**Background**

Small assembly shops and technical colleges load fixtures, place light parts and teach robot programming at a workbench. They need a small six-axis articulated arm. They run it themselves and pay for its repairs, so a worn joint must not mean a new robot.

**Goals**

- Carry 1.5 kg, gripper included. The hand may load the forearm roll and wrist pitch joints with 1.44 N m each, and the flange roll with 0.73 N m.
- Reach at least 375 mm from the upright axis to the wrist centre, and turn at least 270° about that axis.
- Reach 150°/s at the waist and all wrist joints, 80°/s at the shoulder and 120°/s at the elbow.
- Return to a taught point within ±0.05 mm.
- Hold its pose when power is cut, and know its position after a year unplugged.
- Bring four air lines for 4 mm tube and the gripper's signals to the forearm, with no lines hanging outside the arm.
- Allow joints to be regreased and motors changed in the user's own workshop.

**Constraints**

- 800 arms a year; a mid-priced product.
- Bench footprint within 280 x 200 mm, connectors included but without their plugs; held by four M8 bolts.
- No more than 22 kg as shipped, folded and secured.
- Tool face to ISO 9409-1-31.5-4-M5.
- Dry indoor use, IP30.
- It runs from our existing separate controller, which holds the amplifiers for six AC servo motors and the 24 V supply. One power cable and one signal cable join the two.
- We are a machine builder with a machine shop and skilled fitters. Tooling must pay for itself at this volume, and no special assembly line is available.

The designer's answer:

**What the shoulder has to lift**

I start with reach, because it sets every torque. The upper arm is 250 mm long. The forearm's roll line lies 90 mm square to the elbow axis, and the wrist centre is 160 mm along it. Fully open that would give 250 + √(90² + 160²) = 434 mm; the elbow stops opening at 60°, which leaves 418 mm. A forearm in line with the elbow would be simpler, but its roll drive would have to sit ahead of the elbow. The offset lets that drive sit behind the elbow, where it partly balances the forearm.

The flange is 72 mm beyond the wrist centre, at 490 mm. The hand's moment limit lets the payload's centre lie 1.44/(1.5 x 9.81) = 98 mm beyond the wrist centre, at 516 mm: 1.5 x 9.81 x 0.516 = 7.6 N m. With the links' own weight I estimate about 28 N m at the shoulder and 8 N m at the elbow. Starting in 0.2 s adds about 13 and 4 N m, the inertia of the motors and gears included. These figures rest on estimated link masses and need checking on the first arm.

**Gears without play, in three sizes**

One arcminute of play at 490 mm is 0.14 mm, nearly three times the permitted error. That rules out ordinary planetary gearheads, so all six joints get strain wave cup sets of 100:1. I buy component sets and build them into our own housings, since turning and grinding are our trade.

J1, J2 and J3 each have a braked 50 W motor, 50/314 = 0.159 N m.

- **J1, waist.** It carries no weight about its axis. With about 1.1 kg m² at full stretch, reaching 180°/s in 0.2 s takes 1.1 x 3.14/0.2 = 17 N m, against 33 N m peak. Its crossed roller bearing sees 2 x 41/0.042 = 1.95 kN from the tilting moment, against a rating of 8.36 kN; the emergency stop below, with 138 N m, makes that 6.6 kN for a moment.
- **J2, shoulder.** Direct drive would give 0.159 x 100 = 16 N m, too little for 28. An 18:54 belt makes it 48 N m before losses, and the size 17 reducer then sets the limit: 31 N m rated, 70 peak.
- **J3, elbow.** An 18:24 belt and a size 14 set give 10 N m rated and 28 peak, for 8 and 12.
- **J4 to J6, wrist.** A 15 W motor gives 0.048 N m. A size 11 set takes about 0.015 of it to run and passes on about 85% of the rest, so 2.8 N m reaches each joint. The hand asks 1.44 at most; with the forearm's own unbalance I estimate 1.7 at J4.

The three wrist axes meet in one point, which keeps the controller's position sums simple.

An emergency stop is harsher than any normal move. The brakes hold 0.318 x 300 = 95 N m at J2 and 0.318 x 133 = 42 N m at J3, but closing them at full speed may put 138 and 51 N m through the flexsplines for a moment. I estimate that their screws hold 80 and 42 N m by friction. Two hardened 3 mm dowels therefore pass through each of these flexsplines into its hub. The price is that each flexspline is reamed to match its hub, and the two must be replaced as a pair. Both shocks are nearly twice the sets' peaks of 70 and 28 N m, so the maker's limit for momentary torque must be checked before release.

**Where two motors fit**

The obvious place for the J2 motor is the shoulder. But the neck between the arm's plates is 86 mm wide, while the motor is 84 mm long before its 23 mm shaft. I put it in the upper arm instead, beside the J3 motor. There are 107 mm from the motor seat to the nearer joint face, and the two 40 mm square motors lie side by side with 16.5 mm between them.

The barrel round them also ties the arm's two sides together. Each of J2 and J3 has a crossed roller bearing on the drive side and a 6808 ball bearing opposite. To let the elbow in between, the arm is two castings. They meet at two levels, 14 mm apart, and both faces must bear. I finish both levels in one set-up and gauge them to ±0.015 mm.

**Getting the lines across five joints**

The harness is up to 18 mm thick, and the J1 cup has a 10 mm bore, so it cannot go through the middle. It rolls in a loop inside a smooth plastic trough round the J1 pedestal. The legs lie 86 mm apart and the rolling bend has a 38 mm radius, more than eight diameters of a 4 mm hose. The loop rolls 75° each way as the waist turns ±150°.

At J2 and J3 the harness passes through hollow stubs with a 33 mm bore, on the side away from the belts. It then winds loosely round the roll shaft and enters it through a window. Clips, bushes and a grommet hold it on either side of the moving lengths. Four hoses and the gripper's signals end behind two soft caps on the forearm.

**Castings, turned parts and covers**

At 800 a year, sand casting in A356 suits base, shoulder frame, upper arm, side plate, elbow block and forearm: it allows closed, cored shapes for the price of patterns. Pressure die casting would need costly steel tools, and cores like these could not be drawn from them. The base has 5 mm walls and a 9 mm deck that carries the J1 pedestal. Only the wrist housing is milled from 6061 block, since four of its six sides take a bearing, motor or reducer.

Hubs and shafts are turned C45. On each hub the seal track, bearing journal and flexspline pilot are ground in one holding, so the cup runs true to its bearing. Covers are injection moulded ABS, 2 to 2.5 mm thick; their bosses and sunk screw seats come out of the mould with them, except on the shoulder's rear shell, whose screw seat lies across the draw and is drilled. Hood and lower cover split along the middle so that each half draws sideways.

**Assembly and repair**

All reducers but J5's, which is built up in the fork, are built on the bench. The J1 drive drops into the base, then come turntable, shoulder frame and its rear shell. The upper arm arrives with both drives fitted and bolts to the shoulder; the elbow follows, and the side plate closes the fork. Forearm and wrist come next, then harness, the other covers and the 3 mm steel transport strap.

J1's grease ports are reached with the battery cover off. Its motor leaves downward through the base's hatch, so the arm must first come off the bench. The belts and the motors of J2 to J5 lie under screwed covers, and the J6 drive leaves the wrist once its plugs are pulled, a cable tie is cut and four long screws are out.

**Check against the brief**

- Payload 1.5 kg: to be tested. On estimated masses J2 has only about 3 N m in hand at full stretch.
- Hand moments: met, 2.8 N m available for 1.44, 1.44 and 0.73.
- Reach and turn: met, 418 mm and 300°.
- Speed: met by the gearing at five joints, 180°/s at J1, J4 and J5, 135 at J3 and 210 at J6. J2 is to be tested: 80°/s takes 4,000 rpm from a 3,000 rpm motor, and lifting at full stretch takes 28 x 1.4 = 39 W before losses, from 50 W. The motor's torque at 4,000 rpm must first be set against that load with losses.
- Repeatability: to be tested. One encoder count at J1 is 0.004 mm at 490 mm.
- Holding without power: missed. J1, J2, J3 and J5 have brakes, but those of J2, J3 and J5 hold only as long as their belts are whole. If one breaks, or comes off for a motor change, the arm can drop on someone: before release these three brakes must move to the reducers' input shafts, under deeper covers, with J2's three times as strong because it loses the 18:54 belt's help. A belt that breaks must itself cut its brake's current, since the encoders on the motors don't show the break. J4 and J6 have no brakes: only the gears' friction holds them, and an off-centre load may turn them. J6 is to be tested. At J4 friction offers at best 0.015 x 100/0.85 = 1.8 N m against 1.7, too near to trust, so J4 needs a brake too before release: on its reducer's input shaft, as a braked motor would run into the elbow's drum, and fed from J5's lead, as the power socket has only one spare pin. I still have to work out the four brakes' sizes and their seats beyond the pulleys, the longer input shafts and their bearings, the depth of the covers, and the switch that a broken belt trips. None of these brake changes is in the model yet: it still has the brakes of J2, J3 and J5 on the motor side of their belts, and lacks the cut-off for a broken belt and J4's brake.
- Position memory: met by calculation; five 1.7 Ah cells at 0.2 mA last 42,500 h.
- Air and signals: met, all inside the arm.
- Repair: met by layout, with the J1 motor the awkward one. J2's grease ports lie behind the front shell, those of J3 to J5 under covers and J6's in its open ring.
- Controller: two cables, met with one power and one signal socket. Whether its amplifiers and 24 V supply suit these motors, brakes and encoders isn't shown and must be compared with its data.
- Footprint: met, 252 x 178 mm, with four M8 bolts.
- Mass: met by estimate, about 19.5 kg with strap.
- Tool face: met, four M5 on a 31.5 mm circle, 40 mm outside, 20 mm bore, 5 mm pin hole.
- IP30: to be tested with the 2.5 mm probe; the wrist vents come within 0.05 mm of that width, closer than moulding holds, so their mould pins must be made thinner.
- Price: not costed, nor is it shown that the moulds for thirteen parts and the casting patterns pay for themselves at 800 a year. Both need quotes and a sum before release.

design.py (build123d, millimetres) builds the pieces and their assembly, and ends with product, the parts list, where each made piece names the folder of its shop programs. Its other words: bodies: what moves as one, the first standing still; joins: how the copies of a body hold; cables: drawn only; order: each copy with the way it comes from, and how far; show: about six seconds of the product at work; stands: false if it is held, hung or bolted down; mounted: what a wall, door or bench holds; yearly: how many are made in a year; spec: the ratings, loads, sizes and flows of such a product; tools: tool points with their payload; tolerances: datums, sizes and fits that matter, by piece. Part 1 of 5:

FILE: design.py
import math
from collections import defaultdict
from functools import cache
from typing import NamedTuple

from build123d import *


# ======================================================================== sizes

# Skeleton
J2_Z, UPPER_ARM, ELBOW_OFFSET, FOREARM, WRIST = 300, 250, 90, 160, 72
LEAN = 30
RANGE = {"J1": (-150, 150), "J2": (-60, 120), "J3": (60, 155), "J4": (-160, 160), "J5": (-90, 90), "J6": (-200, 200)}
POSE = {"J1": 0, "J2": -LEAN, "J3": 90 + LEAN, "J4": 0, "J5": 90, "J6": 0}
OVERRUN = 1.5  # degrees from the end of a range to its hard stop; J6 has none

# Shop
DRAFT = math.tan(math.radians(1.2))
SHUT_ANGLE = 3  # where the halves of a mould shut on each other
SHUT = math.tan(math.radians(SHUT_ANGLE))
STOCK = 2  # on machined faces of castings
GRIP_STOCK = 6  # on the base's rim, with two flats for the first clamping
PRINT = 18  # core prints stand out so far
WALL, COVE = 2.5, 0.5  # mouldings, and the radius of their inside corners in walls
FIT, PRESS, TIGHT, SNUG = 0.04, 0.04, 0.02, 0.008  # play of a pilot; interference of a bush, of dowels and bearing seats, and of miniature bearings
SLIP, END_FLOAT = 0.015, 0.6  # a ball bearing is tight on one ring only: play of a g6 journal, and room behind a ring that floats
FLOAT, NIP = 0.2, 0.1  # play of a pilot that is to find its own centre; gap under a cap, so that its screws load the circular spline
TAKE_UP = 0.3  # the same gap under the clamp ring of a crossed roller bearing, whose rings may be 0.1 narrow
CLOSE, TRUE = 0.005, 0.01  # play of the ground pilot that centres a flexspline, and of the pilots that centre a wave generator's shaft
SHIM_NIP = 0.02  # each shim is picked by measuring, so much thicker than its gap
EDGE = 0.4  # lead-in of bores, pilots and shaft ends
SLIP = 0.02  # a pair of dowels is pressed into one piece; the other's holes are reamed so much over size, for the scatter of their distance
PITCH = {2: 0.4, 2.5: 0.45, 3: 0.5, 4: 0.7, 5: 0.8, 6: 1}
CLEAR = {2: 2.4, 2.5: 2.9, 3: 3.4, 4: 4.5, 5: 5.5, 6: 6.6, 8: 9}
HEAD = {2: 3.8, 2.5: 4.5, 3: 5.5, 4: 7, 5: 8.5, 6: 10}  # ISO 4762
KEY = {2: 1.5, 2.5: 2, 3: 2.5, 4: 3, 5: 4, 6: 5}
WELL_D, BOSS_D = 6.2, 9.6  # a cover screw's recess, and its boss
FLOORS = {"lid": 2, "back": 2, "side": 1.8, "arm": 1.5, "hood": (2, 10), "pan": (2, 4), "forearm": 7, "wrist": 10}  # plastic under those screws' heads

# Base
BASE_R, BASE_H, BASE_REAR, BASE_REAR_HALF, BASE_WALL = 76.5, 168, -147, 62.5, 5
WAIST_Z = 150  # from here up the drum is a closed ring
ARCH = [(-12, 160.5), (-45, 159), (-100, 148.5), (BASE_REAR + 0.3, 119)]
ARCH_NOSE, ARCH_EDGE, FOOT_EDGE, FOOT_ROOT = 14, 1.5, 2, 2.5  # blends
FOOT_X, FOOT_HALF, FOOT_H, FOOT_R = (-163, 81), 88, 14, 10
FOOT_HOLES = [(x, y) for x in (-141.5, 63.5) for y in (-77, 77)]  # M8 bolts, 205 x 154
FOOT_PAD, FOOT_RELIEF = (-119, 42, 60), 1.2  # the foot stands on its four corners
FOOT_SINK = 11  # countersinks of the bolt holes
DATUM_X, DATUM_H, DATUM_OUT = (6, 55), 11, 2  # locating edge, milled
FOOT_DOWELS = [(x, 66) for x in (-153, 73)]  # 6 H7, from below
BRIDGE_X, BRIDGE_H, BRIDGE_FLANK, GRIP_H = (-101, -3), 28, 9, 19  # hand holds
HATCH = (-125, 45, 42)  # opening underneath
HATCH_LAP, HATCH_DEPTH, HATCH_T, FLOOR_H = 12, 4.5, 2, 12
PANEL_X, PANEL_HALF, PANEL_Z, PANEL_T = -144.3, 59, (18, 106.5), 2
PANEL_SCREWS = [(y, z) for y in (-55, 55) for z in (28, 97)]
PANEL_WINDOW = 50.5
SOCKET_AT, SOCKET_D, SOCKET_OUT, SOCKET_SCREWS, SOCKET_FLANGE = [(30, 45), (-30, 45)], 38, 19.5, 32, 39
INSERTS = {"Power": ((4, 10, 14), 1.6, (0, 140)), "Signal": ((6, 12, 18), 1, (0, 105, 235))}  # pins in each ring, their size, angles of the keys: neither takes the other's plug
CAP_D, CAP_L = (43, 40.5), 14
UNION_Y, UNION_Z, UNION_HOLE, BLANK_Z, BLANK_HOLE = [-11 + 17.5 * k for k in range(4)], 85, 12, 99.5, 6
LID_FRONT, LID_Z, LIP_Z, CAST_GAP = -38, 107.3, 113, 1
COLLAR_R = 79  # the battery cover's collar round the rear of the waist
LID_SCREWS = [(x, s * y, z) for x, y, z in ((-136, 45, 117), (-52, 64, 151)) for s in (-1, 1)]
DECK_Z, DECK_REAR, PEDESTAL_R, PEDESTAL_WALL, DECK_BLEND = (29, 38), -80, 44, 8, 3  # a deck across the drum carries the J1 reducer on a tube
STOP_X, STOP_W, STOP_CORNER, STOP_FOOT, STOP_TOP, STOP_TURN = (28, 44.5), 39, 8, 6, 166.5, 45  # the waist's stop stands on the reducer's flange, inside the harness's loop
BUFFER_R, BUFFER, BUFFER_PIN, BUFFER_HELD = 47, (24, 13), (12, 22), 8.5  # a urethane sleeve on a pin under the turntable meets it
TROUGH_R, TROUGH_TOP, TROUGH_T, TROUGH_DRAFT, TROUGH_BORE = 70.4, 165, 2, 0.018, 49  # a plastic liner for that loop
SHELF_Z, SHELF_BORE, SHELF_ANGLES, TROUGH_SCREWS = 126, 50.5, (132, 242), (-96, -110)  # where the loop never rolls, the liner's floor is raised to carry the upper leg
GREASE_WAY = 10  # two holes in the liner lead from under the battery cover to the J1 grease nipple and vent plug
BOARD_T = 1.6
BATTERY_BOARD, BATTERY_AT, BATTERY_HOLES = (52, 112), (-104, 0, 111), (40, 104)
CELL_D, CELL_L, CELL_PITCH, CELLS, CELL_X = 17, 33.5, 18.4, 5, 5  # ER17330
BATTERY_SOCKETS = {"signal": (14, -11, 15), "hand": (8, -12, -8), "cells": (7, -14, 38), "trunk": (15, 16, 28), "J1": (6, 16, -30), "J2": (6, 16, 8), "J3": (6, 16, -6)}  # ways, x, y; each voltage has its own number of ways
HOLDER_T = 1.5
EARTH_AT, TERMINAL_T, LOCK_WASHER_T = (-70, -58, BATTERY_AT[2]), 0.8, 0.9
BAR_AT, BAR, BAR_SCREWS, BAR_WAYS, BAR_PITCH = (-66, 0, DECK_Z[0] - 1), (8, 64, 9), 54, 7, 6  # earth bar under the deck

# Shoulder
DRUM_Z, NECK_HALF, HEAD_R, HEAD_WIDE = 169.5, 43, 66, 90  # the head is an ellipsoid
LEDGE_Z, LEDGE_SLOPE, LEDGE_BLEND, NECK_X, NECK_BLEND = 221.5, 28, 7, 36.5, 22
BACK = [(DRUM_Z, 76.5, 76.5), (188, 76.5, 76.5), (206, 76.5, 76.5), (224, 76.5, 76.5), (242, 75.6, 77.5), (260, 73.4, 80.5), (278, 70.4, 85), (296, 67.2, 88.5)]
SEAM = 0.15  # half the gap between two shells; the shoulder's shells part on its middle plane
SHELL_EYE, SHELL_EYE_LOW = 47.5, 37.5  # round the J2 hub and its stop lugs
SIDE_SCREW, BACK_SCREW = (5.5, 71, 195), (-60.5, 0, 302)
TAB_W, TAB_T, TAB_REACH = 10, 1.2, (-64, 6)  # the rear shell's tabs lie under the front shell's screws
SHOULDER_EARTH = (-43.8, 4, 226)
TABLE_D, TABLE_T = 146, 9  # turntable
GUIDE_AT, GUIDE_D, GUIDE_BORE, GUIDE_LIP, GUIDE_DROP = -57, 25, 17.5, (28, 2), 1.5  # a rubber grommet grips the harness in the turntable
FRAME_X, FRAME_FOOT, FRAME_TUBE_R, FRAME_DISC_R = (-41, 31), 10, 36, 52
LUG_D, LUG_BEYOND = 18, 8  # J2 stop lugs, and degrees from the ends of the groove to their middles
FRAME_SCREWS = [(x, y) for x in (-24, 20) for y in (-51, 51)]
FRAME_DOWELS = [(-10, -51), (-10, 51)]
STRAP_X, STRAP_W, STRAP_T, STRAP_R, STRAP_TAIL, STRAP_END = 66.5, 70, 3, 3, 11, 286
STRAP_SCREWS, STRAP_SEAT, SUNK_HEAD = (-16, 16), 61, 8.96
SLEEVE_D, SLEEVE_PROUD, SLEEVE_BOSS = 8, 0.2, 12  # steel sleeves carry the strap screws' force through the front shell
STRAP_AWAY = (0, 320, -STRAP_END)

# Upper arm, from J2: x across, z along
ARM_IN, ARM_WIDE, ARM_OUT = 44, 58, 83
ARM_HALF, ARM_HUB_R, ARM_BLEND, ARM_TAPER, ARM_RIM = 43.5, 57, 30, 4, 4
BARREL_U, BARREL_STEP, BARREL_WALL = (70, 151), 138, 4.5
BARREL_CHAMFER = 6  # its front edge clears the shoulder's neck at the J2 stop
ARM_SEAT, ARM_FLOOR, PLATE_SEAT = 51, 63, 49.8  # reducers, motor plates, stubs
ARM_SCREWS = [(v, u) for u in (41, 209) for v in (-33.5, 33.5)]
ARM_TIES = [(-28.5, -ARM_IN, 82), (28.5, -ARM_IN, 82), (-28.5, -ARM_WIDE, 163), (28.5, -ARM_WIDE, 163)]
ARM_DOWELS = [(v, -ARM_IN, 122) for v in (-31, 31)]
PLATE_FLOOR = 65.5
STEP_GAUGE, STEP_BAND = [(x, y, u - 4) for x, y, u in ARM_TIES[1::2]], 0.015  # where the two joint faces are gauged, and the band of each, plus or minus
ARM_WINDOWS = {"J2": (98, 40), "J3": (157, 34)}  # one over each motor's plugs
DOME = [(0.3, 2.2), (4, 4.2), (10, 6), (18, 7.3), (28, 8)]  # side cover: in from the edge, height
DOME_INSIDE = [(2, -0.3), (5, 2.1), (10.5, 3.8), (18.3, 5), (28, 5.7)]

# Elbow, from J3
HOOD_FRONT, HOOD_AXIS, HOOD_TOP, HOOD_LOW, HOOD_CHIN, HOOD_ARCH, HOOD_EYE = 45, -103, 137, 17.5, 44.5, 46, 36.5
HOOD_SIDE = [(50.6, HOOD_LOW), (55, 88), (52.5, HOOD_TOP)]
HOOD_FALL, HOOD_CROWN, HOOD_EDGE = [(-62, HOOD_TOP), (-162, 113)], 3.8, 2
HOOD_SCREWS = [(21, 43, 123.5), (-107, 40, 109)]
PAN_R, PAN_TOP, PAN_Z, PAN_KNEE, PAN_CHIN = 47.5, 22.5, -7.5, -80, (-38, -18)
PAN_END, PAN_END_TILT = (-42, 0, -15), 10  # its floor ends in a leaning plane, in which the mould shuts
PAN_SCREWS = [(-118, 38, 2.6), (-52, 38, -6.5)]
ELBOW_R, ELBOW_HALF, ELBOW_BACK, ELBOW_BACK_HALF, ELBOW_WALL, ELBOW_TOP, ELBOW_FLOOR = 41, 43, -81, 38, 10, 129.5, 14
BRACKET_X, BRACKET_Z, BRACKET_T, BRACKET_R, BRACKET_SCREWS = (-122, -71), (60, 121), 2, 2, (66, 116)
ELBOW_WAY = (2, -17, 32)  # a rubber bush grips the harness where it leaves the J3 drum
RELAY_BOARD, RELAY_Z, RELAY_HOLES, RELAY_GAP = (56, 44), 88, (48, 36), 4
RELAY_SOCKETS = {"trunk": (15, 0, -15), "J4": (6, -8, -3), "J5": (6, 8, -3), "J6": (6, -8, 9), "hand": (8, 8, 9)}  # ways, x, y
CLINCH_HOLE = 4.2
ROLL_D, ROLL_BORE, ROLL_PCD, ROLL_FLOOR, ROLL_WINDOW = 35, 29, 34.5, 6.5, (35, 73, 2)
TRIM_D, ROLL_GRIP = 6, (78, 88)  # edge trim in the window, and the rubber bush that grips the harness behind it

# Forearm and wrist, from the wrist centre
FORE_REAR, FORE_HALF_H, FORE_NOSE_R, FORE_HALF, FORK_HALF, FORK_R = -111, 44, 39, 42.5, 32.5, 60
FORK_MILLED, FORK_RELIEF, FORK_MOUTH = -30, 1, 4  # the cheeks are milled from the mouth to here, and stand back behind
FORE_ROUND = [(0, -2.3), (21, -1.5), (FORE_HALF, 0)]  # crown of top and bottom
FORE_COVER, FORE_CROWN, FORE_WALL, FORE_BACK, FORK_SEAT = 57, 2.5, 2, -103, 38
FORE_SCREWS = [(-37, z) for z in (-33.7, 33.7)]
PORTS, PORT, PORT_HOLE, PORT_Y = [(-61.5, 29.7), (-71, -30.5)], (35.5, 13.5), (30, 8), (55.8, 54.3, 52.8)
PORT_FLARE, PRY = 0.6, (1.6, 5, 0.8)  # the recess widens outward; a notch under one end of the cap takes a fingernail
FORE_TOP_HOLE = (-49, 22)
END_CAP, CAP_SEAT, BULKHEAD_HOLE, BULKHEAD_BOSS = (47, 4), -64.5, 44, (56, -66)  # a cap shuts the way to the roll shaft's screws
HOSE_BLOCK, HOSE_PITCH, HOSE_SCREWS, HOSE_D, HAND_SOCKET = (-74.5, -30), 6, 36, 4, (-56, 29.7)
HOSE_BORE, BARB_D, BARB_L, HOSE_LEVEL = 2.5, 3.2, 5, 3
WRIST_HALF, WRIST_X, WRIST_Z, WRIST_NECK = 31.5, (-41, 32), (-30, 35), -42
WRIST_BACK_R, WRIST_CROWN = 58, 1.5
WRIST_WAY = 30  # for the J6 leads; it leaves 1 over the J6 reducer's bore
WRIST_WEB = (13, 17)  # between the J6 motor and the J5 flexspline
TIE_Z, TIE = 24, (3.6, 1.2)  # a cable tie holds the J6 leads on their motor
WRIST_SCREWS = [(23, y) for y in (-19, 19)]
VENTS, VENT = [(-27, y) for y in (-9, 9)], (11.5, 1.5)  # at the point of their pins
RING_D, RING_END, RING_SCREWS, RING_CLAMP, RING_SUNK = 76, -66, 56, 66, 4
FLANGE_D, FLANGE_PCD, FLANGE_BORE, FLANGE_T = 40, 31.5, 20, 11.5  # ISO 9409-1-31.5-4-M5
FLANGE_ROOM = 0.5  # between the flange's back and the J6 clamp ring

# Side opposite each reducer: a hollow stub in a 6808 bearing, and a stop pin in a curved groove
SUPPORT = (40, 52, 7)
STUB_PILOT, STUB_REACH, STUB_FLANGE, STUB_PCD, STUB_BORE, STUB_T = 46, 6.5, 60, 53, 33, 3
ROLL_SPACER = (SUPPORT[0], 43.5, 3.5)  # between the forearm and the inner ring of the front J4 bearing, which it keeps in its seat
STUB_FLOAT = 1  # the stub's shoulder stands off its bearing; at J5 a shim fills the gap, and preloads both bearings
JOURNAL_RING, JOURNAL_GROOVE, JOURNAL_LAND = 37, (37.6, 2), 1.1  # O-ring near the end of the trunnion's journal, past the screw holes
SHIMS = {25: (29.5, 0.3), 30: (39, 0.3), SUPPORT[0]: (43.5, STUB_FLOAT)}  # by their bores: outside, and the gap that they fill


class Stop(NamedTuple):
    """A hardened pin that stands at radius and angle on its groove's face, and runs there with sign as the joint turns."""

    radius: float
    angle: float
    sign: int
    d: int
    length: int
    held: float  # so much of it is pressed into its link
    groove: float  # depth


STOPS = {"J2": Stop(39, 120, -1, 8, 22, 17, 5), "J3": Stop(35, 300, 1, 6, 18, 13, 5), "J4": Stop(30.5, 90, 1, 5, 16, 8.5, 4), "J5": Stop(30.5, 225, 1, 5, 10, 5.5, 4)}
GROOVE_PLAY, STOP_WALL = 0.6, 4


class Reducer(NamedTuple):
    """A strain wave cup set and what the maker builds round it. z = 0 is the circular spline's seat; the output lies below."""

    size: int
    torque: float
    spline: tuple  # outside, width, bolt circle, screws, thread
    cup: tuple  # pitch diameter, depth, boss, bore, bolt circle, thread
    wave: tuple  # hub, its length, shaft, set screw
    roller: tuple  # crossed roller bearing: bore, outside, width, rollers' circle
    body: float
    flange: tuple  # outside, bolt circle, screws, thread
    clamp: float  # bolt circle of the clamp ring
    hub: tuple  # outside, bolt circle, thread, dowel
    seal: tuple
    inner: tuple  # ball bearing inside the cup
    outer: tuple  # ball bearing in the cap
    room: float  # round the cup
    plate: float  # bearing plate
    washer: float  # cup washer
    bolt: int  # length of the flexspline's screws
    rim: float  # top of the housing, with the O-ring
    spacer: tuple  # between the cap's bearing and the pulley: bore, outside, length
    clip: tuple  # retaining ring of the cap's bearing: groove, its width, the ring's thickness and wall, the cap's land and groove together
    nose: float = 10  # from the output bearing to the hub's face
    land: float = 1  # from the clamp ring's inner face to the lip seal's seat

    @property
    def skin(self):
        return 0.012 * self.cup[0]

    @property
    def boss_top(self):
        return round(7 * self.skin - self.cup[1], 1)

    @property
    def roller_top(self):
        return -self.cup[1] - self.plate

    @property
    def roller_low(self):
        return self.roller_top - self.roller[2]

    @property
    def face(self):
        return self.roller_low - self.nose

    @property
    def washer_top(self):
        return self.boss_top + self.washer

    @property
    def pilot_top(self):
        return round(self.washer_top - self.inner[2] - END_FLOAT, 1)

    @property
    def pin_held(self):
        """The flexspline's dowels sit so deep in the hub."""
        return round(CUP_PIN[1] + CUP_PIN_SHORT - self.boss_top + self.roller_top, 1)

    @property
    def seal_seat(self):
        return self.roller_low - SPIGOT - self.land

    @property
    def cap_bearing(self):
        return self.spline[1] + CAP_RELIEF + self.clip[4]

    @property
    def pulley_z(self):
        return self.cap_bearing + self.outer[2] + self.spacer[2]

    @property
    def motor_pulley_z(self):
        return self.pulley_z - PULLEY_OFFSET

    @property
    def keyed(self):
        """The shoulder's and the elbow's drives carry the arm's weight: they have keys, ten screws and two dowels, and a pinned flexspline."""
        return self.size > 11


# Reducers: sizes 17 and 14 are the high-torque sets; all three have the large screws in their output boss
R17 = Reducer(17, 31, (60, 6.5, 54, 12, 3), (43.18, 21.4, 27.2, 10, 19, 5), (18.8, 4.6, 8, 3), (30, 55, 10, 42.1), 68, (85, 76.5, 8, 4), 61.5, (40, 31, 4, 4), (40, 47, 4), (4, 9, 4), (8, 16, 5), 46, 3, 7, 20, 3.7, (8, 10, 1.5), (16.8, 0.6, 0.46, 1.1, 1.4))
R14 = Reducer(14, 10, (50, 6, 44, 6, 3), (35.56, 18.5, 23, 11, 17, 4), (14.6, 4, 6, 3), (25, 41, 8, 32.5), 56, (69.5, 63, 6, 3), 48.5, (30, 23, 3, 3), (30, 37, 4), (4, 9, 4), (6, 13, 5), 37.5, 2.5, 6.5, 18, 3.2, (6, 7.5, 2), (13.7, 0.6, 0.46, 1.1, 1.4))
R11 = Reducer(11, 5, (40, 5, 35, 6, 2.5), (27.94, 17.2, 17.8, 6, 12, 3), (12.5, 3.6, 5, 2), (25, 41, 8, 32.5), 46, (RING_D, RING_SCREWS, 4, 3), RING_CLAMP, (FLANGE_D, FLANGE_PCD, 5, 5), (40, 47, 4), (3, 6, 2.5), (5, 9, 3), 30.5, 2.5, 5.7, 16, 2.2, (5, 6.5, 1.2), (9.45, 0.5, 0.38, 0.75, 1.1), FLANGE_T + 4, 4)
B11 = R11._replace(body=R14.body, flange=R14.flange, clamp=R14.clamp, hub=R14.hub, seal=R14.seal, rim=6.8, nose=R14.nose, land=R14.land)  # size 11 with a belt, at J4 and J5
RATIO, FLANGE_Z, SPIGOT, RECESS, CLAMP_T, CAP_T, FLAT = 100, (-5, 1), 1.5, 1.5, 4.5, 3.5, 0.5
WASHER_RIM, CUP_CLEAR = 2.5, 0.3  # how far the cup washer's rim stands over the boss; play of the flexspline's screws
CENTRE_PIN = (R11.cup[3], 8)  # the pilot of the J5 flexspline
CUP_PIN, CUP_PIN_SHORT = (3, 12), 0.3  # two hardened dowels in each keyed drive's flexspline; they end so far under the cup washer
CUP_PIN_CIRCLE = {17: 21.5, 14: 18.5}  # the pin holes of the cup sets' bosses
CAP_RELIEF, CLIP_PLAY, PULLEY_OFFSET = 0.6, 0.05, 0.5  # room over the cup's rim; end play of the cap's bearing; the plain pulley stands further out than the flanged one
WAVE_SHORT = 0.3  # the wave generator ends so far below the cup's rim
CORD, CORD_GROOVE = 1.5, (2, 1.1)  # O-rings
RING_T = 2.5  # steel pressure ring under the hub screws of J2 and J3
GREASE_Z, GREASE_ANGLE, GREASE_THREAD, NIPPLE = -16.5, 22.5, 3, (5, 3)  # inlet and vent in the side of a housing, clear of its holes; the nipple's head
CAP_PORTS = {14: 30.5, 11: 25}  # inlet and vent in a cap lie so far apart


class Motor(NamedTuple):
    """An AC servo motor. z = 0 is its mounting face, the shaft points up."""

    watts: int
    side: float
    pilot: tuple
    shaft: tuple
    shoulder: tuple  # of the shaft: the seal's track, and the stop for pulley or spacer
    pcd: float
    screw: float
    flange: float
    lengths: tuple  # stator, brake, encoder

    @property
    def back(self):
        return -sum(self.lengths)


# Motors, belts and their plates
M50 = Motor(50, 40, (30, 2.5), (8, 23), (9, 7.5), 46, 4, 5, (42, 26, 16))
M15 = Motor(15, 25, (20, 2), (5, 15.5), (6, 6.6), 28, 2.5, 4, (40, 0, 14))
M15B = M15._replace(lengths=(40, 18, 14))
ADAPTER_T, ADAPTER_FLOOR, ADAPTER_RELIEF = {17: 10.2, 11: 7.5}, {17: 3.8, 11: 2.8}, 0.6  # the floor is what lies under its screws' heads
SHAFT_SEAL, WAVE_SPACER = {17: (9, 13, 3), 11: (6, 10, 2)}, {17: (8, 10, 3), 11: R11.spacer}  # on the shafts of the J1 and J6 motors
BELT_PITCH, BELT_W, PULLEY_FACE, PULLEY_RIM, MOTOR_TEETH = 3, 6, 6.6, 0.7, 18
BELTS = {"J2": (54, 102), "J3": (24, 85), "J4": (18, 53), "J5": (18, 74)}  # teeth of the reducer's pulley and of the belt
PLATE_T, BIG_PLATE, BIG_SLOTS, SMALL_PLATE, SMALL_SLOTS, SLIDE = {50: 5, 15: 4}, (67, 44), (55, 26), (50, 28), 38, 3
PULLEY_W = PULLEY_FACE + 2 * PULLEY_RIM
PULLEY_HUB, SHAFT_KEY, KEY_SEAT = (5, 7), (2, 10), 1.2  # wall and length of a hub; DIN 6885 A, 2 x 2 x 10
PLUGS = {"Motor plug": (1, (7, 7)), "Encoder plug": (-1, (4, 9))}  # side and section: neither goes into the other's socket
PLUG_L, PLUG_IN, PLUG_APART = 9, 4, 11  # on the back of each motor
WAY, SOCKET_H, PLUG_H = 1.25, 4, 6.5  # JST GH board connectors


def belt_span(joint):
    """Distance between the two pulleys of a joint's belt."""
    teeth, loop = BELTS[joint]
    r1, r2 = (n * BELT_PITCH / (2 * math.pi) for n in (teeth, MOTOR_TEETH))
    span = loop * BELT_PITCH / 2
    for _ in range(20):
        a = math.asin((r1 - r2) / span)
        span = (loop * BELT_PITCH - r1 * (math.pi + 2 * a) - r2 * (math.pi - 2 * a)) / (2 * math.cos(a))
    return span


# Harness
# Leads over their jackets: six power cores of 1.0 to 1.1; four of them, or six signal cores of 0.8; fifteen of 0.8; the cells' wires; 1 mm2 of earth; a motor's earth core
POWER_D, LEAD_D, TRUNK_D, WIRE_D, EARTH_D, CORE_D = 4, 3.2, 4.5, 2.4, 2, 1.1
BUNDLE_BEND, GUIDE_BEND = 17.3, 30  # bends that stand still
LOOP_TURN, LOOP_REACH, LOOP_STEP = 45, 48, 15  # the waist's loop turns back at this angle, in half an ellipse of this length, and rolls 75 degrees each way
CLIP_D, THIN_CLIP_D, LEAD_CLIP_D, CLIP_T = 18, 14, 6.5, 1.2  # P-clips: the whole bundle, what is left of it above the J2 and J3 motors, and the two J6 leads
CLIP_REACH = {CLIP_D: 15, THIN_CLIP_D: 15, LEAD_CLIP_D: 9}
BASE_CLIP, BASE_CLIP_TURN = (-71.5, 37.5, DECK_Z[1]), 37  # its screw, and the bundle's heading there
SHOULDER_CLIP, ELBOW_CLIP, FORE_CLIP = (-43.8, -5, 245), (36, -ELBOW_HALF, 78), (-47, -FORE_HALF, 9)  # their screws
ARM_CLIPS = {d: (CLIP_REACH[d], -PLATE_FLOOR, u) for d, u in ((CLIP_D, 60), (THIN_CLIP_D, 190))}
CORE_LANE, OUTER_LANE, ROLL_LANE = 4.7, 7.2, 4.9  # seven lie round the trunk and five outside them; nine lie in and round the roll shaft

# Places that follow from the sizes
J1_SEAT = DRUM_Z + RECESS + R17.face - FLANGE_Z[1]
TABLE_TOP = DRUM_Z + TABLE_T
J2_FACE, J3_FACE = (ARM_SEAT - FLANGE_Z[0] + r.face for r in (R17, R14))
FRAME_WEB = (J2_FACE - 8.5, J2_FACE + RECESS)
ELBOW_WEB = (J3_FACE - 6.5, J3_FACE + RECESS)
J4_FACE = ELBOW_BACK + FLANGE_Z[0] - B11.face
J4_MOTOR_X = ELBOW_BACK + FLANGE_Z[0] - B11.motor_pulley_z + M15.shoulder[1]
ROLL_L = FOREARM + FORE_REAR + RECESS - J4_FACE + RECESS
FRAME_PARTING = sum(FRAME_WEB) / 2
J5_SEAT = WRIST_WEB[1] + R11.cup[1]
J6_SEAT = -WRIST - R11.face
J2_MOTOR_U, J3_MOTOR_U, J4_MOTOR_Z = belt_span("J2"), UPPER_ARM - belt_span("J3"), ELBOW_OFFSET - belt_span("J4")
J5_BELT_ANGLE = 15.5
J5_MOTOR = (-belt_span("J5") * math.cos(math.radians(J5_BELT_ANGLE)), belt_span("J5") * math.sin(math.radians(J5_BELT_ANGLE)))
SMALL_PLATE_SLOTS = [(s * SMALL_SLOTS / 2, 0) for s in (-1, 1)]
STOP_Z = J1_SEAT + FLANGE_Z[1] - FLANGE_Z[0]
STOP_HALF = round(BUFFER_R * math.sin(math.radians(180 - RANGE["J1"][1] - OVERRUN)) - BUFFER[0] / 2, 1)
ARM_AT = Pos(0, 0, J2_Z) * Rot(0, -LEAN, 0)
ELBOW_AT = Pos((ARM_AT * Pos(0, 0, UPPER_ARM)).position)
WRIST_AT = ELBOW_AT * Pos(FOREARM, 0, ELBOW_OFFSET)
FLANGE_AT = WRIST_AT * Pos(0, 0, -WRIST)

# ======================================================================== features

X, Y, Z, O = Vector(1, 0, 0), Vector(0, 1, 0), Vector(0, 0, 1), Vector(0, 0, 0)


def facing(at, out):
    """The plane through at that looks toward out; its x is the piece's x where it can be."""
    out = Vector(out)
    along = Y if abs(out.X) > 0.9 else X
    return Plane(origin=at, x_dir=along - out * along.dot(out), z_dir=out)


def across(y):
    """The plane at y whose sketch axes are x and z."""
    return Plane.XZ.offset(-y)


def round_about(at, out, pcd, count, start=0):
    """Points on a bolt circle."""
    plane = facing(at, out)
    return [plane.from_local_coords(Vector(pcd / 2, 0, 0).rotate(Axis.Z, start + 360 * k / count)) for k in range(count)]


def corners(at, out, width, height):
    plane = facing(at, out)
    return [plane.from_local_coords((a * width / 2, b * height / 2)) for a, b in ((-1, -1), (1, -1), (1, 1), (-1, 1))]


def block(x, y, z):
    """A box between limits."""
    x, y, z = sorted(x), sorted(y), sorted(z)
    return Solid.make_box(x[1] - x[0], y[1] - y[0], z[1] - z[0], Plane((x[0], y[0], z[0])))


def slab(size, z0, z1, at=(0, 0)):
    return block((at[0] - size[0] / 2, at[0] + size[0] / 2), (at[1] - size[1] / 2, at[1] + size[1] / 2), (z0, z1))


def rod(at, out, d, length, draft=0.0):
    """A round boss from at toward out; with draft it narrows that way."""
    plane = facing(at, out)
    return Solid.make_cone(d / 2, d / 2 - draft * length, length, plane) if draft else Solid.make_cylinder(d / 2, length, plane)


def spun(points):
    """A solid of revolution about z from (radius, z)."""
    return Solid.revolve(Face(Wire.make_polygon([(r, 0, z) for r, z in points])), 360, Axis.Z)


def lofted(sections, ruled=True):
    return Solid.make_loft([s if isinstance(s, Wire) else s.outer_wire() for s in sections], ruled)


def outline(points, radius=0.0, inset=0.0):
    """A polygon as a face, moved in by inset, with rounded corners."""
    points = [Vector(*p) for p in points]
    turn = math.copysign(1, sum(a.cross(b).Z for a, b in zip(points, points[1:] + points[:1])))
    moved = []
    for a, b, c in zip(points[-1:] + points, points, points[1:] + points[:1]):
        m, n = (Z.cross(v).normalized() * turn for v in (b - a, c - b))
        moved.append(b + (m + n) * (inset / (1 + m.dot(n))))
    face = Face(Wire.make_polygon(moved if turn > 0 else moved[::-1]))
    return face.fillet_2d(radius, face.vertices()) if radius else face


def rectangle(x, z):
    return [(x[0], z[0]), (x[1], z[0]), (x[1], z[1]), (x[0], z[1])]


def drafted(points, y0, y1, parting=0.0, radius=0.0, sign=1):
    """A profile in x and z, drawn from y0 to y1 and drafted away from the parting; sign -1 for a pocket."""
    levels = [y0, parting, y1] if y0 < parting < y1 else [y0, y1]
    return lofted([across(y) * outline(points, radius, sign * DRAFT * abs(y - parting)) for y in levels])


def spindle(x, z, d, y0, y1, parting=0.0):
    """A round boss along y, drafted away from the parting."""
    levels = [y0, parting, y1] if y0 < parting < y1 else [y0, y1]
    return facing((x, 0, z), Y) * spun([(0, y0), *((d / 2 - DRAFT * abs(y - parting), y) for y in levels), (0, y1)])


class Cut(NamedTuple):
    """A machined feature. at: its places on the face that looks toward out; over: the stock above that face."""

    kind: str
    out: Vector
    at: list
    d: float
    depth: float = 0
    over: float = 0
    through: bool = False
    arc: tuple = ()
    name: str = ""
    drilled: float = 0  # a tapped hole that is drilled on as a passage


def spots(at):
    return [Vector(p) for p in at]


def faced(name, out, at, width, height, over=STOCK + 2):
    """An open flat, cut with the face mill."""
    return Cut("face", out, corners(at, out, width, height), 0, over=over, name=name)


def pocket(name, out, at, width, height, radius, over=STOCK + 1):
    """A pocket with round corners and its floor at at."""
    points = corners(at, out, width - 2 * radius, height - 2 * radius)
    return Cut("pocket", out, [p for k, p in enumerate(points) if all((p - q).length > 1e-6 for q in points[:k])], 2 * radius, over=over, name=name)


def spot_faces(name, out, at, d, over=STOCK + 1):
    return Cut("spot", out, spots(at), d, over=over, name=name)


def bores(name, out, at, d, depth, through=False):
    """H7 seats with a lead-in."""
    return Cut("bore", out, spots(at), d, depth, through=through, name=name)


def lead_in(name, out, at, d):
    """At the far mouth of a bore that is cut from the other side."""
    return Cut("chamfer", out, spots(at), d, 2 * EDGE, name=name)


def countersunk(name, out, at, d, mouth):
    return Cut("sink", out, spots(at), d, (mouth - d) / 2, 0.5, name=name)


def drilled(name, out, at, d, depth, through=True, over=0.0):
    return Cut("drill", out, spots(at), d, depth, over, through, name=name)


def reamed(name, out, at, d, depth, through=False):
    return Cut("ream", out, spots(at), d, depth, through=through, name=name)


def tapped(name, out, at, d, depth, through=False):
    return Cut("tap", out, spots(at), d, depth, through=through, name=name)


def groove_ends(joint):
    stop = STOPS[joint]
    return sorted(stop.angle + stop.sign * (limit - POSE[joint] + way * OVERRUN) for limit, way in zip(RANGE[joint], (-1, 1)))


def stop_groove(out, at, joint):
    """The groove in which a stop pin runs through the joint's range."""
    stop = STOPS[joint]
    return Cut("groove", out, [Vector(at)], stop.d + GROOVE_PLAY, stop.groove, arc=(stop.radius, *groove_ends(joint)), name=f"{joint} stop groove")


def drill_size(cut):
    """Diameter and full-diameter depth of the drilled hole."""
    d = {"tap": round(cut.d - PITCH.get(cut.d, 0), 2), "ream": round(cut.d) - 0.2}.get(cut.kind, cut.d)
    return d, cut.drilled or cut.depth + (0.3 if cut.through else {"tap": 2.5 * PITCH.get(cut.d, 0), "ream": 0.8}.get(cut.kind, 0))


POINT = math.tan(math.radians(20))  # 140 degree drills


def cutter(cut):
    """What a machined feature takes away."""
    r, top = cut.d / 2, cut.over + 0.01
    plane = facing(cut.at[0], cut.out)
    if cut.kind in ("face", "pocket"):
        xs, ys = zip(*((p.X, p.Y) for p in map(plane.to_local_coords, cut.at)))
        width, height = max(xs) - min(xs) + cut.d, max(ys) - min(ys) + cut.d
        with BuildSketch() as floor:
            with Locations(((max(xs) + min(xs)) / 2, (max(ys) + min(ys)) / 2)):
                if len(cut.at) == 1:
                    Circle(r)
                elif len(cut.at) == 2:
                    SlotOverall(max(width, height), cut.d, rotation=90 * (height > width))
                else:
                    RectangleRounded(width, height, r) if r else Rectangle(width, height)
        return [plane * Solid.extrude(floor.face(), Z * cut.over)]
    if cut.kind == "groove":
        with BuildSketch() as floor:
            with BuildLine(mode=Mode.PRIVATE) as path:
                CenterArc((0, 0), cut.arc[0], cut.arc[1], cut.arc[2] - cut.arc[1])
            SlotArc(path.wire(), cut.d)
        return [plane * Solid.extrude(floor.face().moved(Pos(0, 0, -cut.depth)), Z * (cut.depth + 0.01))]
    if cut.kind == "spot":
        shape = spun([(0, 0), (r, 0), (r, cut.over), (0, cut.over)])
    elif cut.kind == "sink":
        shape = spun([(0, top), (r + cut.depth + top, top), (0, -cut.depth - r)])
    elif cut.kind in ("bore", "chamfer"):
        low = -cut.depth - 0.3 * cut.through
        shape = spun([(0, top), (r + EDGE + top, top), (r, -EDGE), (r, low), (0, low)])
    else:
        d, depth = drill_size(cut)
        mouth = [(r + 0.3 + top, top), (r, -0.3)] if cut.kind == "ream" else [(r, top)]
        wall = [(r, -depth)] if cut.through or cut.kind == "drill" else [(r, -cut.depth), (d / 2, -cut.depth), (d / 2, -depth)]
        shape = spun([(0, top), *mouth, *wall, (0, -depth - POINT * d / 2)])
    return [facing(p, cut.out) * shape for p in cut.at]


def machine(cuts):
    """Cuts the features from the part that is being built."""
    for cut in cuts:
        add(cutter(cut), mode=Mode.SUBTRACT)


class Turned(NamedTuple):
    """A turned piece: its steps (diameter, from z, to z) outside and inside, and what is milled and drilled afterwards."""

    outside: list
    inside: list = []
    cuts: list = []
    edge: float = EDGE
    grooves: list = []  # for O-rings: diameter, from z, to z
    recesses: list = []  # the same in a bore, for retaining rings

    def section(self):
        """Half the section as (radius, z), with every outer corner broken."""
        low, high = self.outside[0][1], self.outside[-1][2]
        hollow = [(d / 2, z) for d, z0, z1 in self.inside[::-1] for z in (z1, z0)] or [(0, high), (0, low)]
        points = [Vector(d / 2, z) for d, z0, z1 in self.outside for z in (z0, z1)] + [Vector(*p) for p in hollow]
        out = []
        for a, b, c in zip(points[-1:] + points, points, points[1:] + points[:1]):
            edge = min(self.edge, 0.4 * (a - b).length, 0.4 * (c - b).length)
            out += [b + (a - b).normalized() * edge, b + (c - b).normalized() * edge] if b.X and (b - a).cross(c - b).Z > 0 else [b]
        return [(round(p.X, 3), round(p.Y, 3)) for p in out]


def steps(z, *rows):
    """Steps from z upward, each given as (diameter, up to z)."""
    return [(d, z0, z1) for (d, z1), z0 in zip(rows, [z, *(row[1] for row in rows)])]


def turned(piece):
    with BuildPart() as part:
        with BuildSketch(Plane.XZ):
            Polygon(*piece.section(), align=None)
        revolve(axis=Axis.Z)
        for d, z0, z1 in piece.grooves:
            add(spun([(d / 2, z0), (d, z0), (d, z1), (d / 2, z1)]), mode=Mode.SUBTRACT)
        for d, z0, z1 in piece.recesses:
            add(rod(Z * z0, Z, d, z1 - z0), mode=Mode.SUBTRACT)
        machine(piece.cuts)
    return part.part


class Casting(NamedTuple):
    """A sand casting: its outside with stock, the core with its prints, and the machining."""

    outside: Part
    core: Part
    cuts: list


def cast(piece):
    with BuildPart() as part:
        add(piece.outside)
        if piece.core:
            add(piece.core, mode=Mode.SUBTRACT)
        machine(piece.cuts)
    return part.part


class Moulding(NamedTuple):
    """A cover: its outside, the room that the core half leaves in it, and the recesses and holes formed from outside."""

    outside: Part
    room: Part
    holes: list


def moulded(piece):
    with BuildPart() as part:
        add(piece.outside)
        add(piece.room, mode=Mode.SUBTRACT)
        if piece.holes:
            add(piece.holes, mode=Mode.SUBTRACT)
    return part.part


def creases(shape):
    """The edges at which two of its faces meet at an angle."""
    normals = defaultdict(list)
    for face in shape.faces():
        for edge in face.edges():
            normals[edge].append(face.normal_at(edge @ 0.5))
    return [edge for edge, sides in normals.items() if sides[0].get_angle(sides[-1]) > 30]


def screw_well(at, out, floor, height=30):
    """A cover screw's hole from the boss's foot at at, and the recess for its head above floor."""
    r = CLEAR[3] / 2
    return facing(at, out) * spun([(0, -0.3), (r, -0.3), (r + DRAFT * floor / 2, floor), (WELL_D / 2, floor), (WELL_D / 2 + DRAFT * height / 2, floor + height), (0, floor + height)])


def screw_boss(at, out, height):
    return rod(at, out, BOSS_D, height, -DRAFT)


# ======================================================================== base


def base_plan(inset=0.0):
    """Round in front, narrowing in a long arc to the rear."""
    r, rear = BASE_R - inset, BASE_REAR - 8
    half = r - (BASE_R - BASE_REAR_HALF) * (rear / BASE_REAR) ** 2
    with BuildSketch() as plan:
        with BuildLine():
            ThreePointArc((0, -r), (r, 0), (0, r))
            TangentArc((0, r), (rear, half), tangent=(-1, 0))
            Line((rear, half), (rear, -half))
            TangentArc((0, -r), (rear, -half), tangent=(-1, 0))
        make_face()
    return plan.face()


@cache
def base_profile(inset=0.0, top=BASE_H + 30):
    """From the side: upright at the rear, then an arch up to the waist."""
    with BuildSketch() as side:
        with BuildLine():
            Polyline(ARCH[3], (BASE_REAR - 0.3, 95), (BASE_REAR - 0.3, -30), (100, -30), (100, top), (ARCH[0][0], top), ARCH[0], ARCH[1])
            ThreePointArc(*ARCH[1:])
        make_face()
        fillet(side.vertices().sort_by_distance((*ARCH[3], 0))[0], ARCH_NOSE)
        if inset:
            offset(amount=-inset, kind=Kind.INTERSECTION)
    return side.face()


def base_cuts():
    x0, x1, half = HATCH
    hatch = ((x0 + x1) / 2, 0, HATCH_DEPTH)
    middle, length = sum(FOOT_X) / 2, FOOT_X[1] - FOOT_X[0]
    bx, by, bz = BATTERY_AT
    return [
        faced("mounting face", -Z, (middle, 0, 0), length + 10, 2 * FOOT_HALF + 14),
        pocket("relief along the foot", -Z, (middle, 0, FOOT_RELIEF), length + 30, 2 * FOOT_PAD[2], 10, FOOT_RELIEF + 0.5),
        pocket("relief across the foot", -Z, (sum(FOOT_PAD[:2]) / 2, 0, FOOT_RELIEF), FOOT_PAD[1] - FOOT_PAD[0], 2 * FOOT_HALF + 30, 10, FOOT_RELIEF + 0.5),
        pocket("bottom plate recess", -Z, hatch, x1 - x0 + 2 * HATCH_LAP, 2 * (half + HATCH_LAP), 12, HATCH_DEPTH),
        tapped("bottom plate screws", -Z, hatch_screws(HATCH_DEPTH), 3, FLOOR_H - HATCH_DEPTH, True),
        drilled("bolt holes", -Z, [(x, y, 0) for x, y in FOOT_HOLES], CLEAR[8], FOOT_H + 1),
        pocket("locating edge", -Z, (sum(DATUM_X) / 2, -FOOT_HALF - DATUM_OUT - 6, DATUM_H + 1), DATUM_X[1] - DATUM_X[0] + 16, 12, 6, DATUM_H + 1),
        reamed("locating holes", -Z, [(x, y, 0) for x, y in FOOT_DOWELS], 6, 8),
        pocket("earth bar seat", -Z, BAR_AT, BAR[0] + 9, BAR[1] + 10, 8, STOCK + 0.5),
        tapped("earth bar screws", -Z, bar_screws(BAR_AT[2]), 4, DECK_Z[1] - BAR_AT[2], True),
        faced("waist rim", Z, (0, 0, BASE_H), 2 * BASE_R + 8, 2 * BASE_R + 8, GRIP_STOCK + 0.5),
        spot_faces("J1 reducer seat", Z, [(0, 0, J1_SEAT)], 2 * PEDESTAL_R + 1, STOCK + 0.5),
        bores("J1 reducer bore", Z, [(0, 0, J1_SEAT)], R17.body, 15, True),
        tapped("J1 reducer screws", Z, round_about((0, 0, J1_SEAT), Z, *R17.flange[1:3], 22.5), 4, 9.5),
        spot_faces("battery cover posts", Z, LID_SCREWS[:2], 14, STOCK + 0.5),
        spot_faces("battery cover posts", Z, LID_SCREWS[2:], 10.4, 12),
        tapped("battery cover screws", Z, LID_SCREWS, 3, 7),
        spot_faces("board and earth posts", Z, [*corners(BATTERY_AT, Z, *BATTERY_HOLES), EARTH_AT], 13, STOCK + 0.5),
        tapped("board screws", Z, corners(BATTERY_AT, Z, *BATTERY_HOLES), 3, 9, True),
        tapped("earth screw", Z, [EARTH_AT], 4, 9, True),
        tapped("clip and trough screws", Z, [BASE_CLIP, *trough_screws()], 3, DECK_Z[1] - DECK_Z[0], True),
        countersunk("bolt countersinks", Z, [(x, y, FOOT_H + DRAFT * (FOOT_HALF - abs(y))) for x, y in FOOT_HOLES], CLEAR[8], FOOT_SINK),
        tapped("connector plate screws", -X, [(PANEL_X, y, z) for y, z in PANEL_SCREWS], 3, 7),
    ]


def hatch_screws(z):
    return [Vector(x, s * (HATCH[2] + HATCH_LAP / 2), z) for x in (HATCH[0] + 8, sum(HATCH[:2]) / 2, HATCH[1] - 8) for s in (-1, 1)]


def bar_screws(z):
    return [Vector(BAR_AT[0], BAR_AT[1] + s * BAR_SCREWS / 2, z) for s in (-1, 1)]


def polar(radius, angle, z):
    return (X * radius).rotate(Axis.Z, angle) + Z * z


def trough_screws():
    return [polar(-GUIDE_AT, angle, DECK_Z[1]) for angle in TROUGH_SCREWS]


def deck_and_pedestal():
    """The deck joins the drum's front and both sides; the pedestal is drafted both ways from it"""
    (low, top), seat, bore = DECK_Z, J1_SEAT + STOCK, R17.body / 2 - STOCK
    foot, hollow = PEDESTAL_R + DRAFT * (seat - top), PEDESTAL_R - PEDESTAL_WALL
    with BuildPart() as deck:
        with BuildSketch(Plane.XZ) as section:
            Polygon((hollow + 1, low), (130, low), (130, top), (foot, top), (PEDESTAL_R, seat), (bore, seat), (bore, J1_SEAT - 13), (hollow, J1_SEAT - 17), align=None)
            fillet([section.vertices().sort_by_distance(p)[0] for p in ((foot, top, 0), (hollow + 1, low, 0))], DECK_BLEND)
        revolve(axis=Axis.Z)
        add(block((DECK_REAR, 100), (-100, 100), (0, BASE_H)), mode=Mode.INTERSECT)
    return deck.part

@cache
def base_casting():
    (x0, x1), (b0, b1), lift, far = FOOT_X, BRIDGE_X, DRAFT * FOOT_HALF, FOOT_HALF + 4
    with BuildPart() as outside:
        with BuildSketch(Plane.XY.offset(-10)) as foot:
            Polygon((x0, -FOOT_HALF), (x1, -FOOT_HALF), (x1 + lift, 0), (x1, FOOT_HALF), (x0, FOOT_HALF), (x0 - lift, 0), align=None)
            fillet([v for v in foot.vertices() if abs(v.Y) > 1], FOOT_R)
        extrude(amount=60)
        top = FOOT_H + lift
        side = [(x0 - 9, -20), (x1 + 9, -20), (x1 + 9, top), (b1 + lift, top), (b1 - BRIDGE_FLANK + lift, BRIDGE_H + lift), (b0 + BRIDGE_FLANK - lift, BRIDGE_H + lift), (b0 - lift, top), (x0 - 9, top)]
        add(drafted(side, -far, far, radius=3.5), mode=Mode.INTERSECT)
        fillet(outside.edges(Select.NEW), FOOT_EDGE)
        grip = [(b0 + 1, -16), (b1 - 1, -16), (b1 - 13, GRIP_H - lift), (b0 + 13, GRIP_H - lift)]
        add([drafted(grip, s * 60, s * far, radius=4, sign=-1) for s in (-1, 1)], mode=Mode.SUBTRACT)
        add(drafted(rectangle(DATUM_X, (-10, DATUM_H)), -FOOT_HALF - DATUM_OUT - STOCK, 3 - FOOT_HALF, -FOOT_HALF + 3))
        with BuildPart() as body:
            extrude(base_plan().moved(Pos(0, 0, -10)), amount=BASE_H + 20, dir=Z)
            add(lofted([across(y) * base_profile(DRAFT * (abs(y) - BASE_REAR_HALF)) for y in (-far, 0, far)]), mode=Mode.INTERSECT)
            fillet([e for e in body.edges(Select.NEW) if 0 < e.center().Z < ARCH[0][1] and abs(e.center().Y) > PANEL_HALF], ARCH_EDGE)
            add(rod((0, 0, WAIST_Z), Z, 2 * BASE_R - 0.6, 32))
        fillet([e for e in outside.edges(Select.NEW) if e.center().Z > FOOT_H - 1], FOOT_ROOT)
        add(drafted(rectangle((-200, 120), (-STOCK - 1.2, BASE_H + GRIP_STOCK)), -far, far), mode=Mode.INTERSECT)
        add([drafted(rectangle((-90, 90), (BASE_H + 1.5, 200)), s * (BASE_R - 2), s * far, s * (BASE_R - 2), sign=-1) for s in (-1, 1)], mode=Mode.SUBTRACT)
    inner = BASE_R - BASE_WALL
    with BuildPart() as core:
        extrude(base_plan(BASE_WALL).moved(Pos(0, 0, FLOOR_H)), amount=BASE_H, dir=Z)
        add([block((LID_FRONT + 0.5, 90), (-90, 90), (WAIST_Z + 4, 200)), rod((0, 0, WAIST_Z - 2), Z, 2 * BASE_R - 0.6, 50)], mode=Mode.SUBTRACT)
        add(rod((0, 0, WAIST_Z - 10), Z, 2 * inner - 0.6, BASE_H - WAIST_Z + 10 + PRINT))
        extrude(Pos(0, 0, -PRINT) * outline(rectangle(HATCH[:2], (-HATCH[2], HATCH[2])), 12), amount=PRINT + FLOOR_H + 1, dir=Z)
        # Deck, pedestal and the earth bar's pad: the room round the pedestal is the harness's way
        add([deck_and_pedestal(), slab((BAR[0] + 4, BAR[1] + 4), BAR_AT[2] - STOCK, DECK_Z[0] + 1, BAR_AT)], mode=Mode.SUBTRACT)
        # Frame and recess of the connector plate, posts of cover, board and earth screw
        add(block((-170, -134), (-70, 70), (0, PANEL_Z[0] + 5)), mode=Mode.SUBTRACT)
        for s in (-1, 1):
            add(block((-170, -134), (s * PANEL_WINDOW, s * 70), (0, PANEL_Z[1] - 1)), mode=Mode.SUBTRACT)
        extrude(Plane.YZ.offset(PANEL_X) * outline(rectangle((-PANEL_HALF, PANEL_HALF), PANEL_Z), 3.5, -CAST_GAP), amount=PRINT - 2, dir=-X)
        for x, y, z in LID_SCREWS:
            add([rod((x, y, z - 11), Z, 9.6, 11 + STOCK), block((x - 4.7, x + 4.7), (y, math.copysign(80, y)), (z - 10.5, z - 1))], mode=Mode.SUBTRACT)
        for x, y, z in [*map(tuple, corners(BATTERY_AT, Z, *BATTERY_HOLES)), EARTH_AT]:
            add([rod((x, y, z - 9), Z, 10, 9 + STOCK), block((x - 4.9, x + 4.9), (y, math.copysign(80, y)), (z - 8.5, z - 1))], mode=Mode.SUBTRACT)
    return Casting(outside.part, core.part, base_cuts())


@cache
def make_base():
    return cast(base_casting())


# ======================================================================== shoulder frame


def support_cuts(at):
    """Seat of a 6808 bearing in a face that looks toward -y."""
    return [bores("support bearing seat", -Y, [at], SUPPORT[1] - TIGHT, SUPPORT[2])]


def hub_screws(r, at, out):
    """Twelve places round a keyed drive's hub, two of them for dowels; six screws on the others."""
    places = round_about(at, out, r.hub[1], 12)
    return [p for k, p in enumerate(places) if k % 6 != 3] if r.keyed else places[::2]


def hub_dowels(r, at, out):
    return round_about(at, out, r.hub[1], 2 if r.keyed else 1, 90)


def output_cuts(r, at, out, web):
    """A link's web on a reducer's hub, whose face lies at at: pilot, dowel and screw holes."""
    mouth = Vector(at) + out * RECESS
    return [
        bores("hub pilot", out, [mouth], r.hub[0], RECESS),
        drilled("hub screws", out, hub_screws(r, at, out), CLEAR[r.hub[2]], web),
        reamed("hub dowels", out, hub_dowels(r, at, out), r.hub[3] + SLIP * bool(r.keyed), web, True),
    ]


def frame_cuts():
    (w0, w1), (sx, sy, sz), foot = FRAME_WEB, Vector(SIDE_SCREW) - Y * TAB_T, TABLE_TOP + FRAME_FOOT
    return [
        faced("foot", -Z, (-5, 0, TABLE_TOP), 90, 156),
        drilled("foot screws", -Z, [(x, y, TABLE_TOP) for x, y in FRAME_SCREWS], CLEAR[6], FRAME_FOOT + 3),
        reamed("foot dowels", -Z, [(x, y, TABLE_TOP) for x, y in FRAME_DOWELS], 5 + SLIP, FRAME_FOOT + 3, True),
        spot_faces("counterbores", Z, [(x, y, foot) for x, y in FRAME_SCREWS], 12, 4),
        spot_faces("shell post", Y, [(sx, sy, sz)], 16),
        tapped("shell screw", Y, [(sx, sy, sz)], 3, 8),
        spot_faces("web", Y, [(0, w1, J2_Z)], R17.body + 6),
        *output_cuts(R17, (0, J2_FACE, J2_Z), Y, J2_FACE - w0 + STOCK),
        spot_faces("shell post", -Y, [(sx, -sy, sz)], 16),
        tapped("shell screw", -Y, [(sx, -sy, sz)], 3, 8),
        spot_faces("support face", -Y, [(0, -NECK_HALF, J2_Z)], 2 * STOPS["J2"].radius + LUG_D),
        spot_faces("hub screw seats", -Y, [(0, w0, J2_Z)], 41),
        *support_cuts((0, -NECK_HALF, J2_Z)),
        stop_groove(-Y, (0, -NECK_HALF, J2_Z), "J2"),
        spot_faces("shell post", -X, [BACK_SCREW], 30),
        tapped("shell screw", -X, [BACK_SCREW], 3, 7),
        pocket("harness window", -X, (-12, -20, J2_Z - 6), 25, 26, 8, 34),
        spot_faces("clip seat", -X, [SHOULDER_CLIP], 18),
        tapped("clip screw", -X, [SHOULDER_CLIP], 3, 7),
        spot_faces("earth screw seat", -X, [SHOULDER_EARTH], 20),
        tapped("earth screw", -X, [SHOULDER_EARTH], 4, 8),
        pocket("strap pad", X, (STRAP_SEAT, 0, J2_Z), 66, 24, 8),
        tapped("strap screws", X, [(STRAP_SEAT, y, J2_Z) for y in STRAP_SCREWS], 4, 9),
    ]


@cache
def frame_casting():
    (x0, x1), (w0, w1), mid, (sx, sy, sz) = FRAME_X, FRAME_WEB, FRAME_PARTING, Vector(SIDE_SCREW) - Y * TAB_T
    foot = TABLE_TOP + FRAME_FOOT
    with BuildPart() as outside:
        add(drafted(rectangle((x0 - 1, x1 + 1), (TABLE_TOP - STOCK - 1, foot + 2.5)), -59, 59, mid))
        add(drafted(rectangle((x0 + 1, x1 - 1), (foot - 1, J2_Z)), w0 + 1, w1 - 1, mid))
        add(spindle(0, J2_Z, 2 * FRAME_DISC_R, w0, w1 - 0.5, mid))
        add(spindle(0, J2_Z, R17.body + 4, mid, w1 + STOCK, mid))
        add(spindle(0, J2_Z, 2 * FRAME_TUBE_R + 2, -NECK_HALF - STOCK, mid, mid))
        for end, way in zip(groove_ends("J2"), (-1, 1)):
            lug = round_about((0, 0, J2_Z), -Y, 2 * STOPS["J2"].radius - 2, 1, end + way * LUG_BEYOND)[0]
            add(spindle(lug.X, lug.Z, LUG_D, -NECK_HALF - STOCK, w0 + 1, mid))
        for x, y, z in (SHOULDER_CLIP, SHOULDER_EARTH):
            add(drafted(rectangle((x - STOCK, x0 + 8), (z - 5, z + 5)), y - 5.5, w1 - 1.5, mid))
        for x in (x0 + 8, x1 - 8):  # ribs from the foot to the tube, and gussets on the reducer's side
            with BuildPart():
                add(drafted(rectangle((x - 4.5, x + 4.5), (foot - 1, J2_Z - 22)), -36, 38, mid))
                with BuildSketch(Plane.YZ):
                    Polygon((w1 - 2, J2_Z), (w1 - 2, J2_Z - 42), (39, foot + 6), (50, foot + 6), (50, J2_Z), align=None)
                extrude(amount=60, both=True, mode=Mode.SUBTRACT)
        add(spindle(sx, sz - 1.5, 14.5, -sy - STOCK, sy + STOCK, mid))
        add(drafted(rectangle((BACK_SCREW[0] - STOCK, -46), (BACK_SCREW[2] - 5.5, BACK_SCREW[2] + 5.5)), -5.5, w1 - 1, mid, 2))
        add(drafted(rectangle((44, STRAP_SEAT + STOCK), (J2_Z - 7, J2_Z + 7)), -23, 23, mid, 2))
        add(rod((0, -NECK_HALF - STOCK - 0.1, J2_Z), Y, SUPPORT[1] - 2 * STOCK, NECK_HALF + w0 + 0.1, 2 * DRAFT), mode=Mode.SUBTRACT)
    return Casting(outside.part, None, frame_cuts())


@cache
def make_shoulder_frame():
    return cast(frame_casting())


# ======================================================================== upper arm


def arm_outline(inset=0.0):
    """A strip with a round end at the elbow, blended into a larger round at the shoulder."""
    w, r, f = ARM_HALF - inset, ARM_HUB_R - inset, ARM_BLEND + inset
    u = math.sqrt((r + f) ** 2 - (w + f) ** 2)
    tx, tu = (w + f) * r / (r + f), u * r / (r + f)
    return Wire([
        Edge.make_three_point_arc((-tx, tu), (0, -r), (tx, tu)), Edge.make_tangent_arc((w, u), (0, -1), (tx, tu)), Edge.make_line((w, u), (w, UPPER_ARM)),
        Edge.make_three_point_arc((w, UPPER_ARM), (0, UPPER_ARM + w), (-w, UPPER_ARM)), Edge.make_line((-w, UPPER_ARM), (-w, u)), Edge.make_tangent_arc((-w, u), (0, -1), (-tx, tu)),
    ])


def barrel_outline(inset):
    w, low, top, chamfer = ARM_HALF - inset, BARREL_U[0] + inset - 1, BARREL_U[1], BARREL_CHAMFER - 0.5 * inset
    sides = Wire.make_polygon([(-w, top), (-w, low), (w - chamfer, low), (w, low + chamfer), (w, top)], close=False)
    return Wire([*sides.edges(), Edge.make_three_point_arc((w, top), (0, top + w), (-w, top))])


def arm_cheek(s, inner, relief):
    """A side plate as cast, on the side s. Above the barrel's step its inner face stands back to relief, to let the hood pass."""
    top = ARM_OUT + STOCK
    with BuildPart() as cheek:
        add(lofted([across(s * y) * arm_outline(DRAFT * (ARM_WIDE - y)) for y in (inner, ARM_WIDE)]))
        add(lofted([across(s * y) * arm_outline(d) for y, d in ((ARM_WIDE, 0), ((ARM_WIDE + top) / 2, 0.37 * ARM_TAPER), (top, 1.1 * ARM_TAPER))], False))
        with BuildPart(mode=Mode.SUBTRACT):
            add(drafted(rectangle((-60, 60), (BARREL_STEP, UPPER_ARM + 60)), s * 35, s * relief, s * relief, sign=-1))
            add(spindle(0, UPPER_ARM, 2 * ARM_HALF - 1.2, *sorted((s * 30, s * ARM_WIDE)), s * ARM_WIDE), mode=Mode.SUBTRACT)
    return cheek.part


def arm_pocket(s, floor, seat, reach, bosses=()):
    """The hollow under a side cover, deeper round both axes, with the cover's posts and the bosses left standing."""
    top = ARM_OUT + PRINT
    with BuildPart() as room:
        add(lofted([across(s * y) * arm_outline(ARM_TAPER + ARM_RIM) for y in (floor, top)]))
        add([rod((0, s * seat, u), s * Y, d, floor - seat + 1) for u, d in ((0, 2 * (ARM_HUB_R - 9)), (UPPER_ARM, 2 * (ARM_HALF - ARM_TAPER - ARM_RIM) - 0.6))])
        add(lofted([across(s * y) * outline(rectangle((-35, 35), (20, reach)), 6) for y in (seat, floor + 1)]))
        add([rod((v, s * (seat - 1), u), s * Y, 10, ARM_OUT + STOCK - seat + 1) for v, u in ARM_SCREWS] + list(bosses), mode=Mode.SUBTRACT)
    return room.part


def arm_rim_cuts(s):
    return [
        faced("cover face", s * Y, (0, s * ARM_OUT, UPPER_ARM / 2 - 7), 2 * ARM_HUB_R, UPPER_ARM + 2 * ARM_HUB_R, STOCK + 0.5),
        tapped("cover screws", s * Y, [(v, s * ARM_OUT, u) for v, u in ARM_SCREWS], 3, 8),
    ]


def motor_plate_screws(u, y):
    return corners((0, y, u), Y, *BIG_SLOTS)
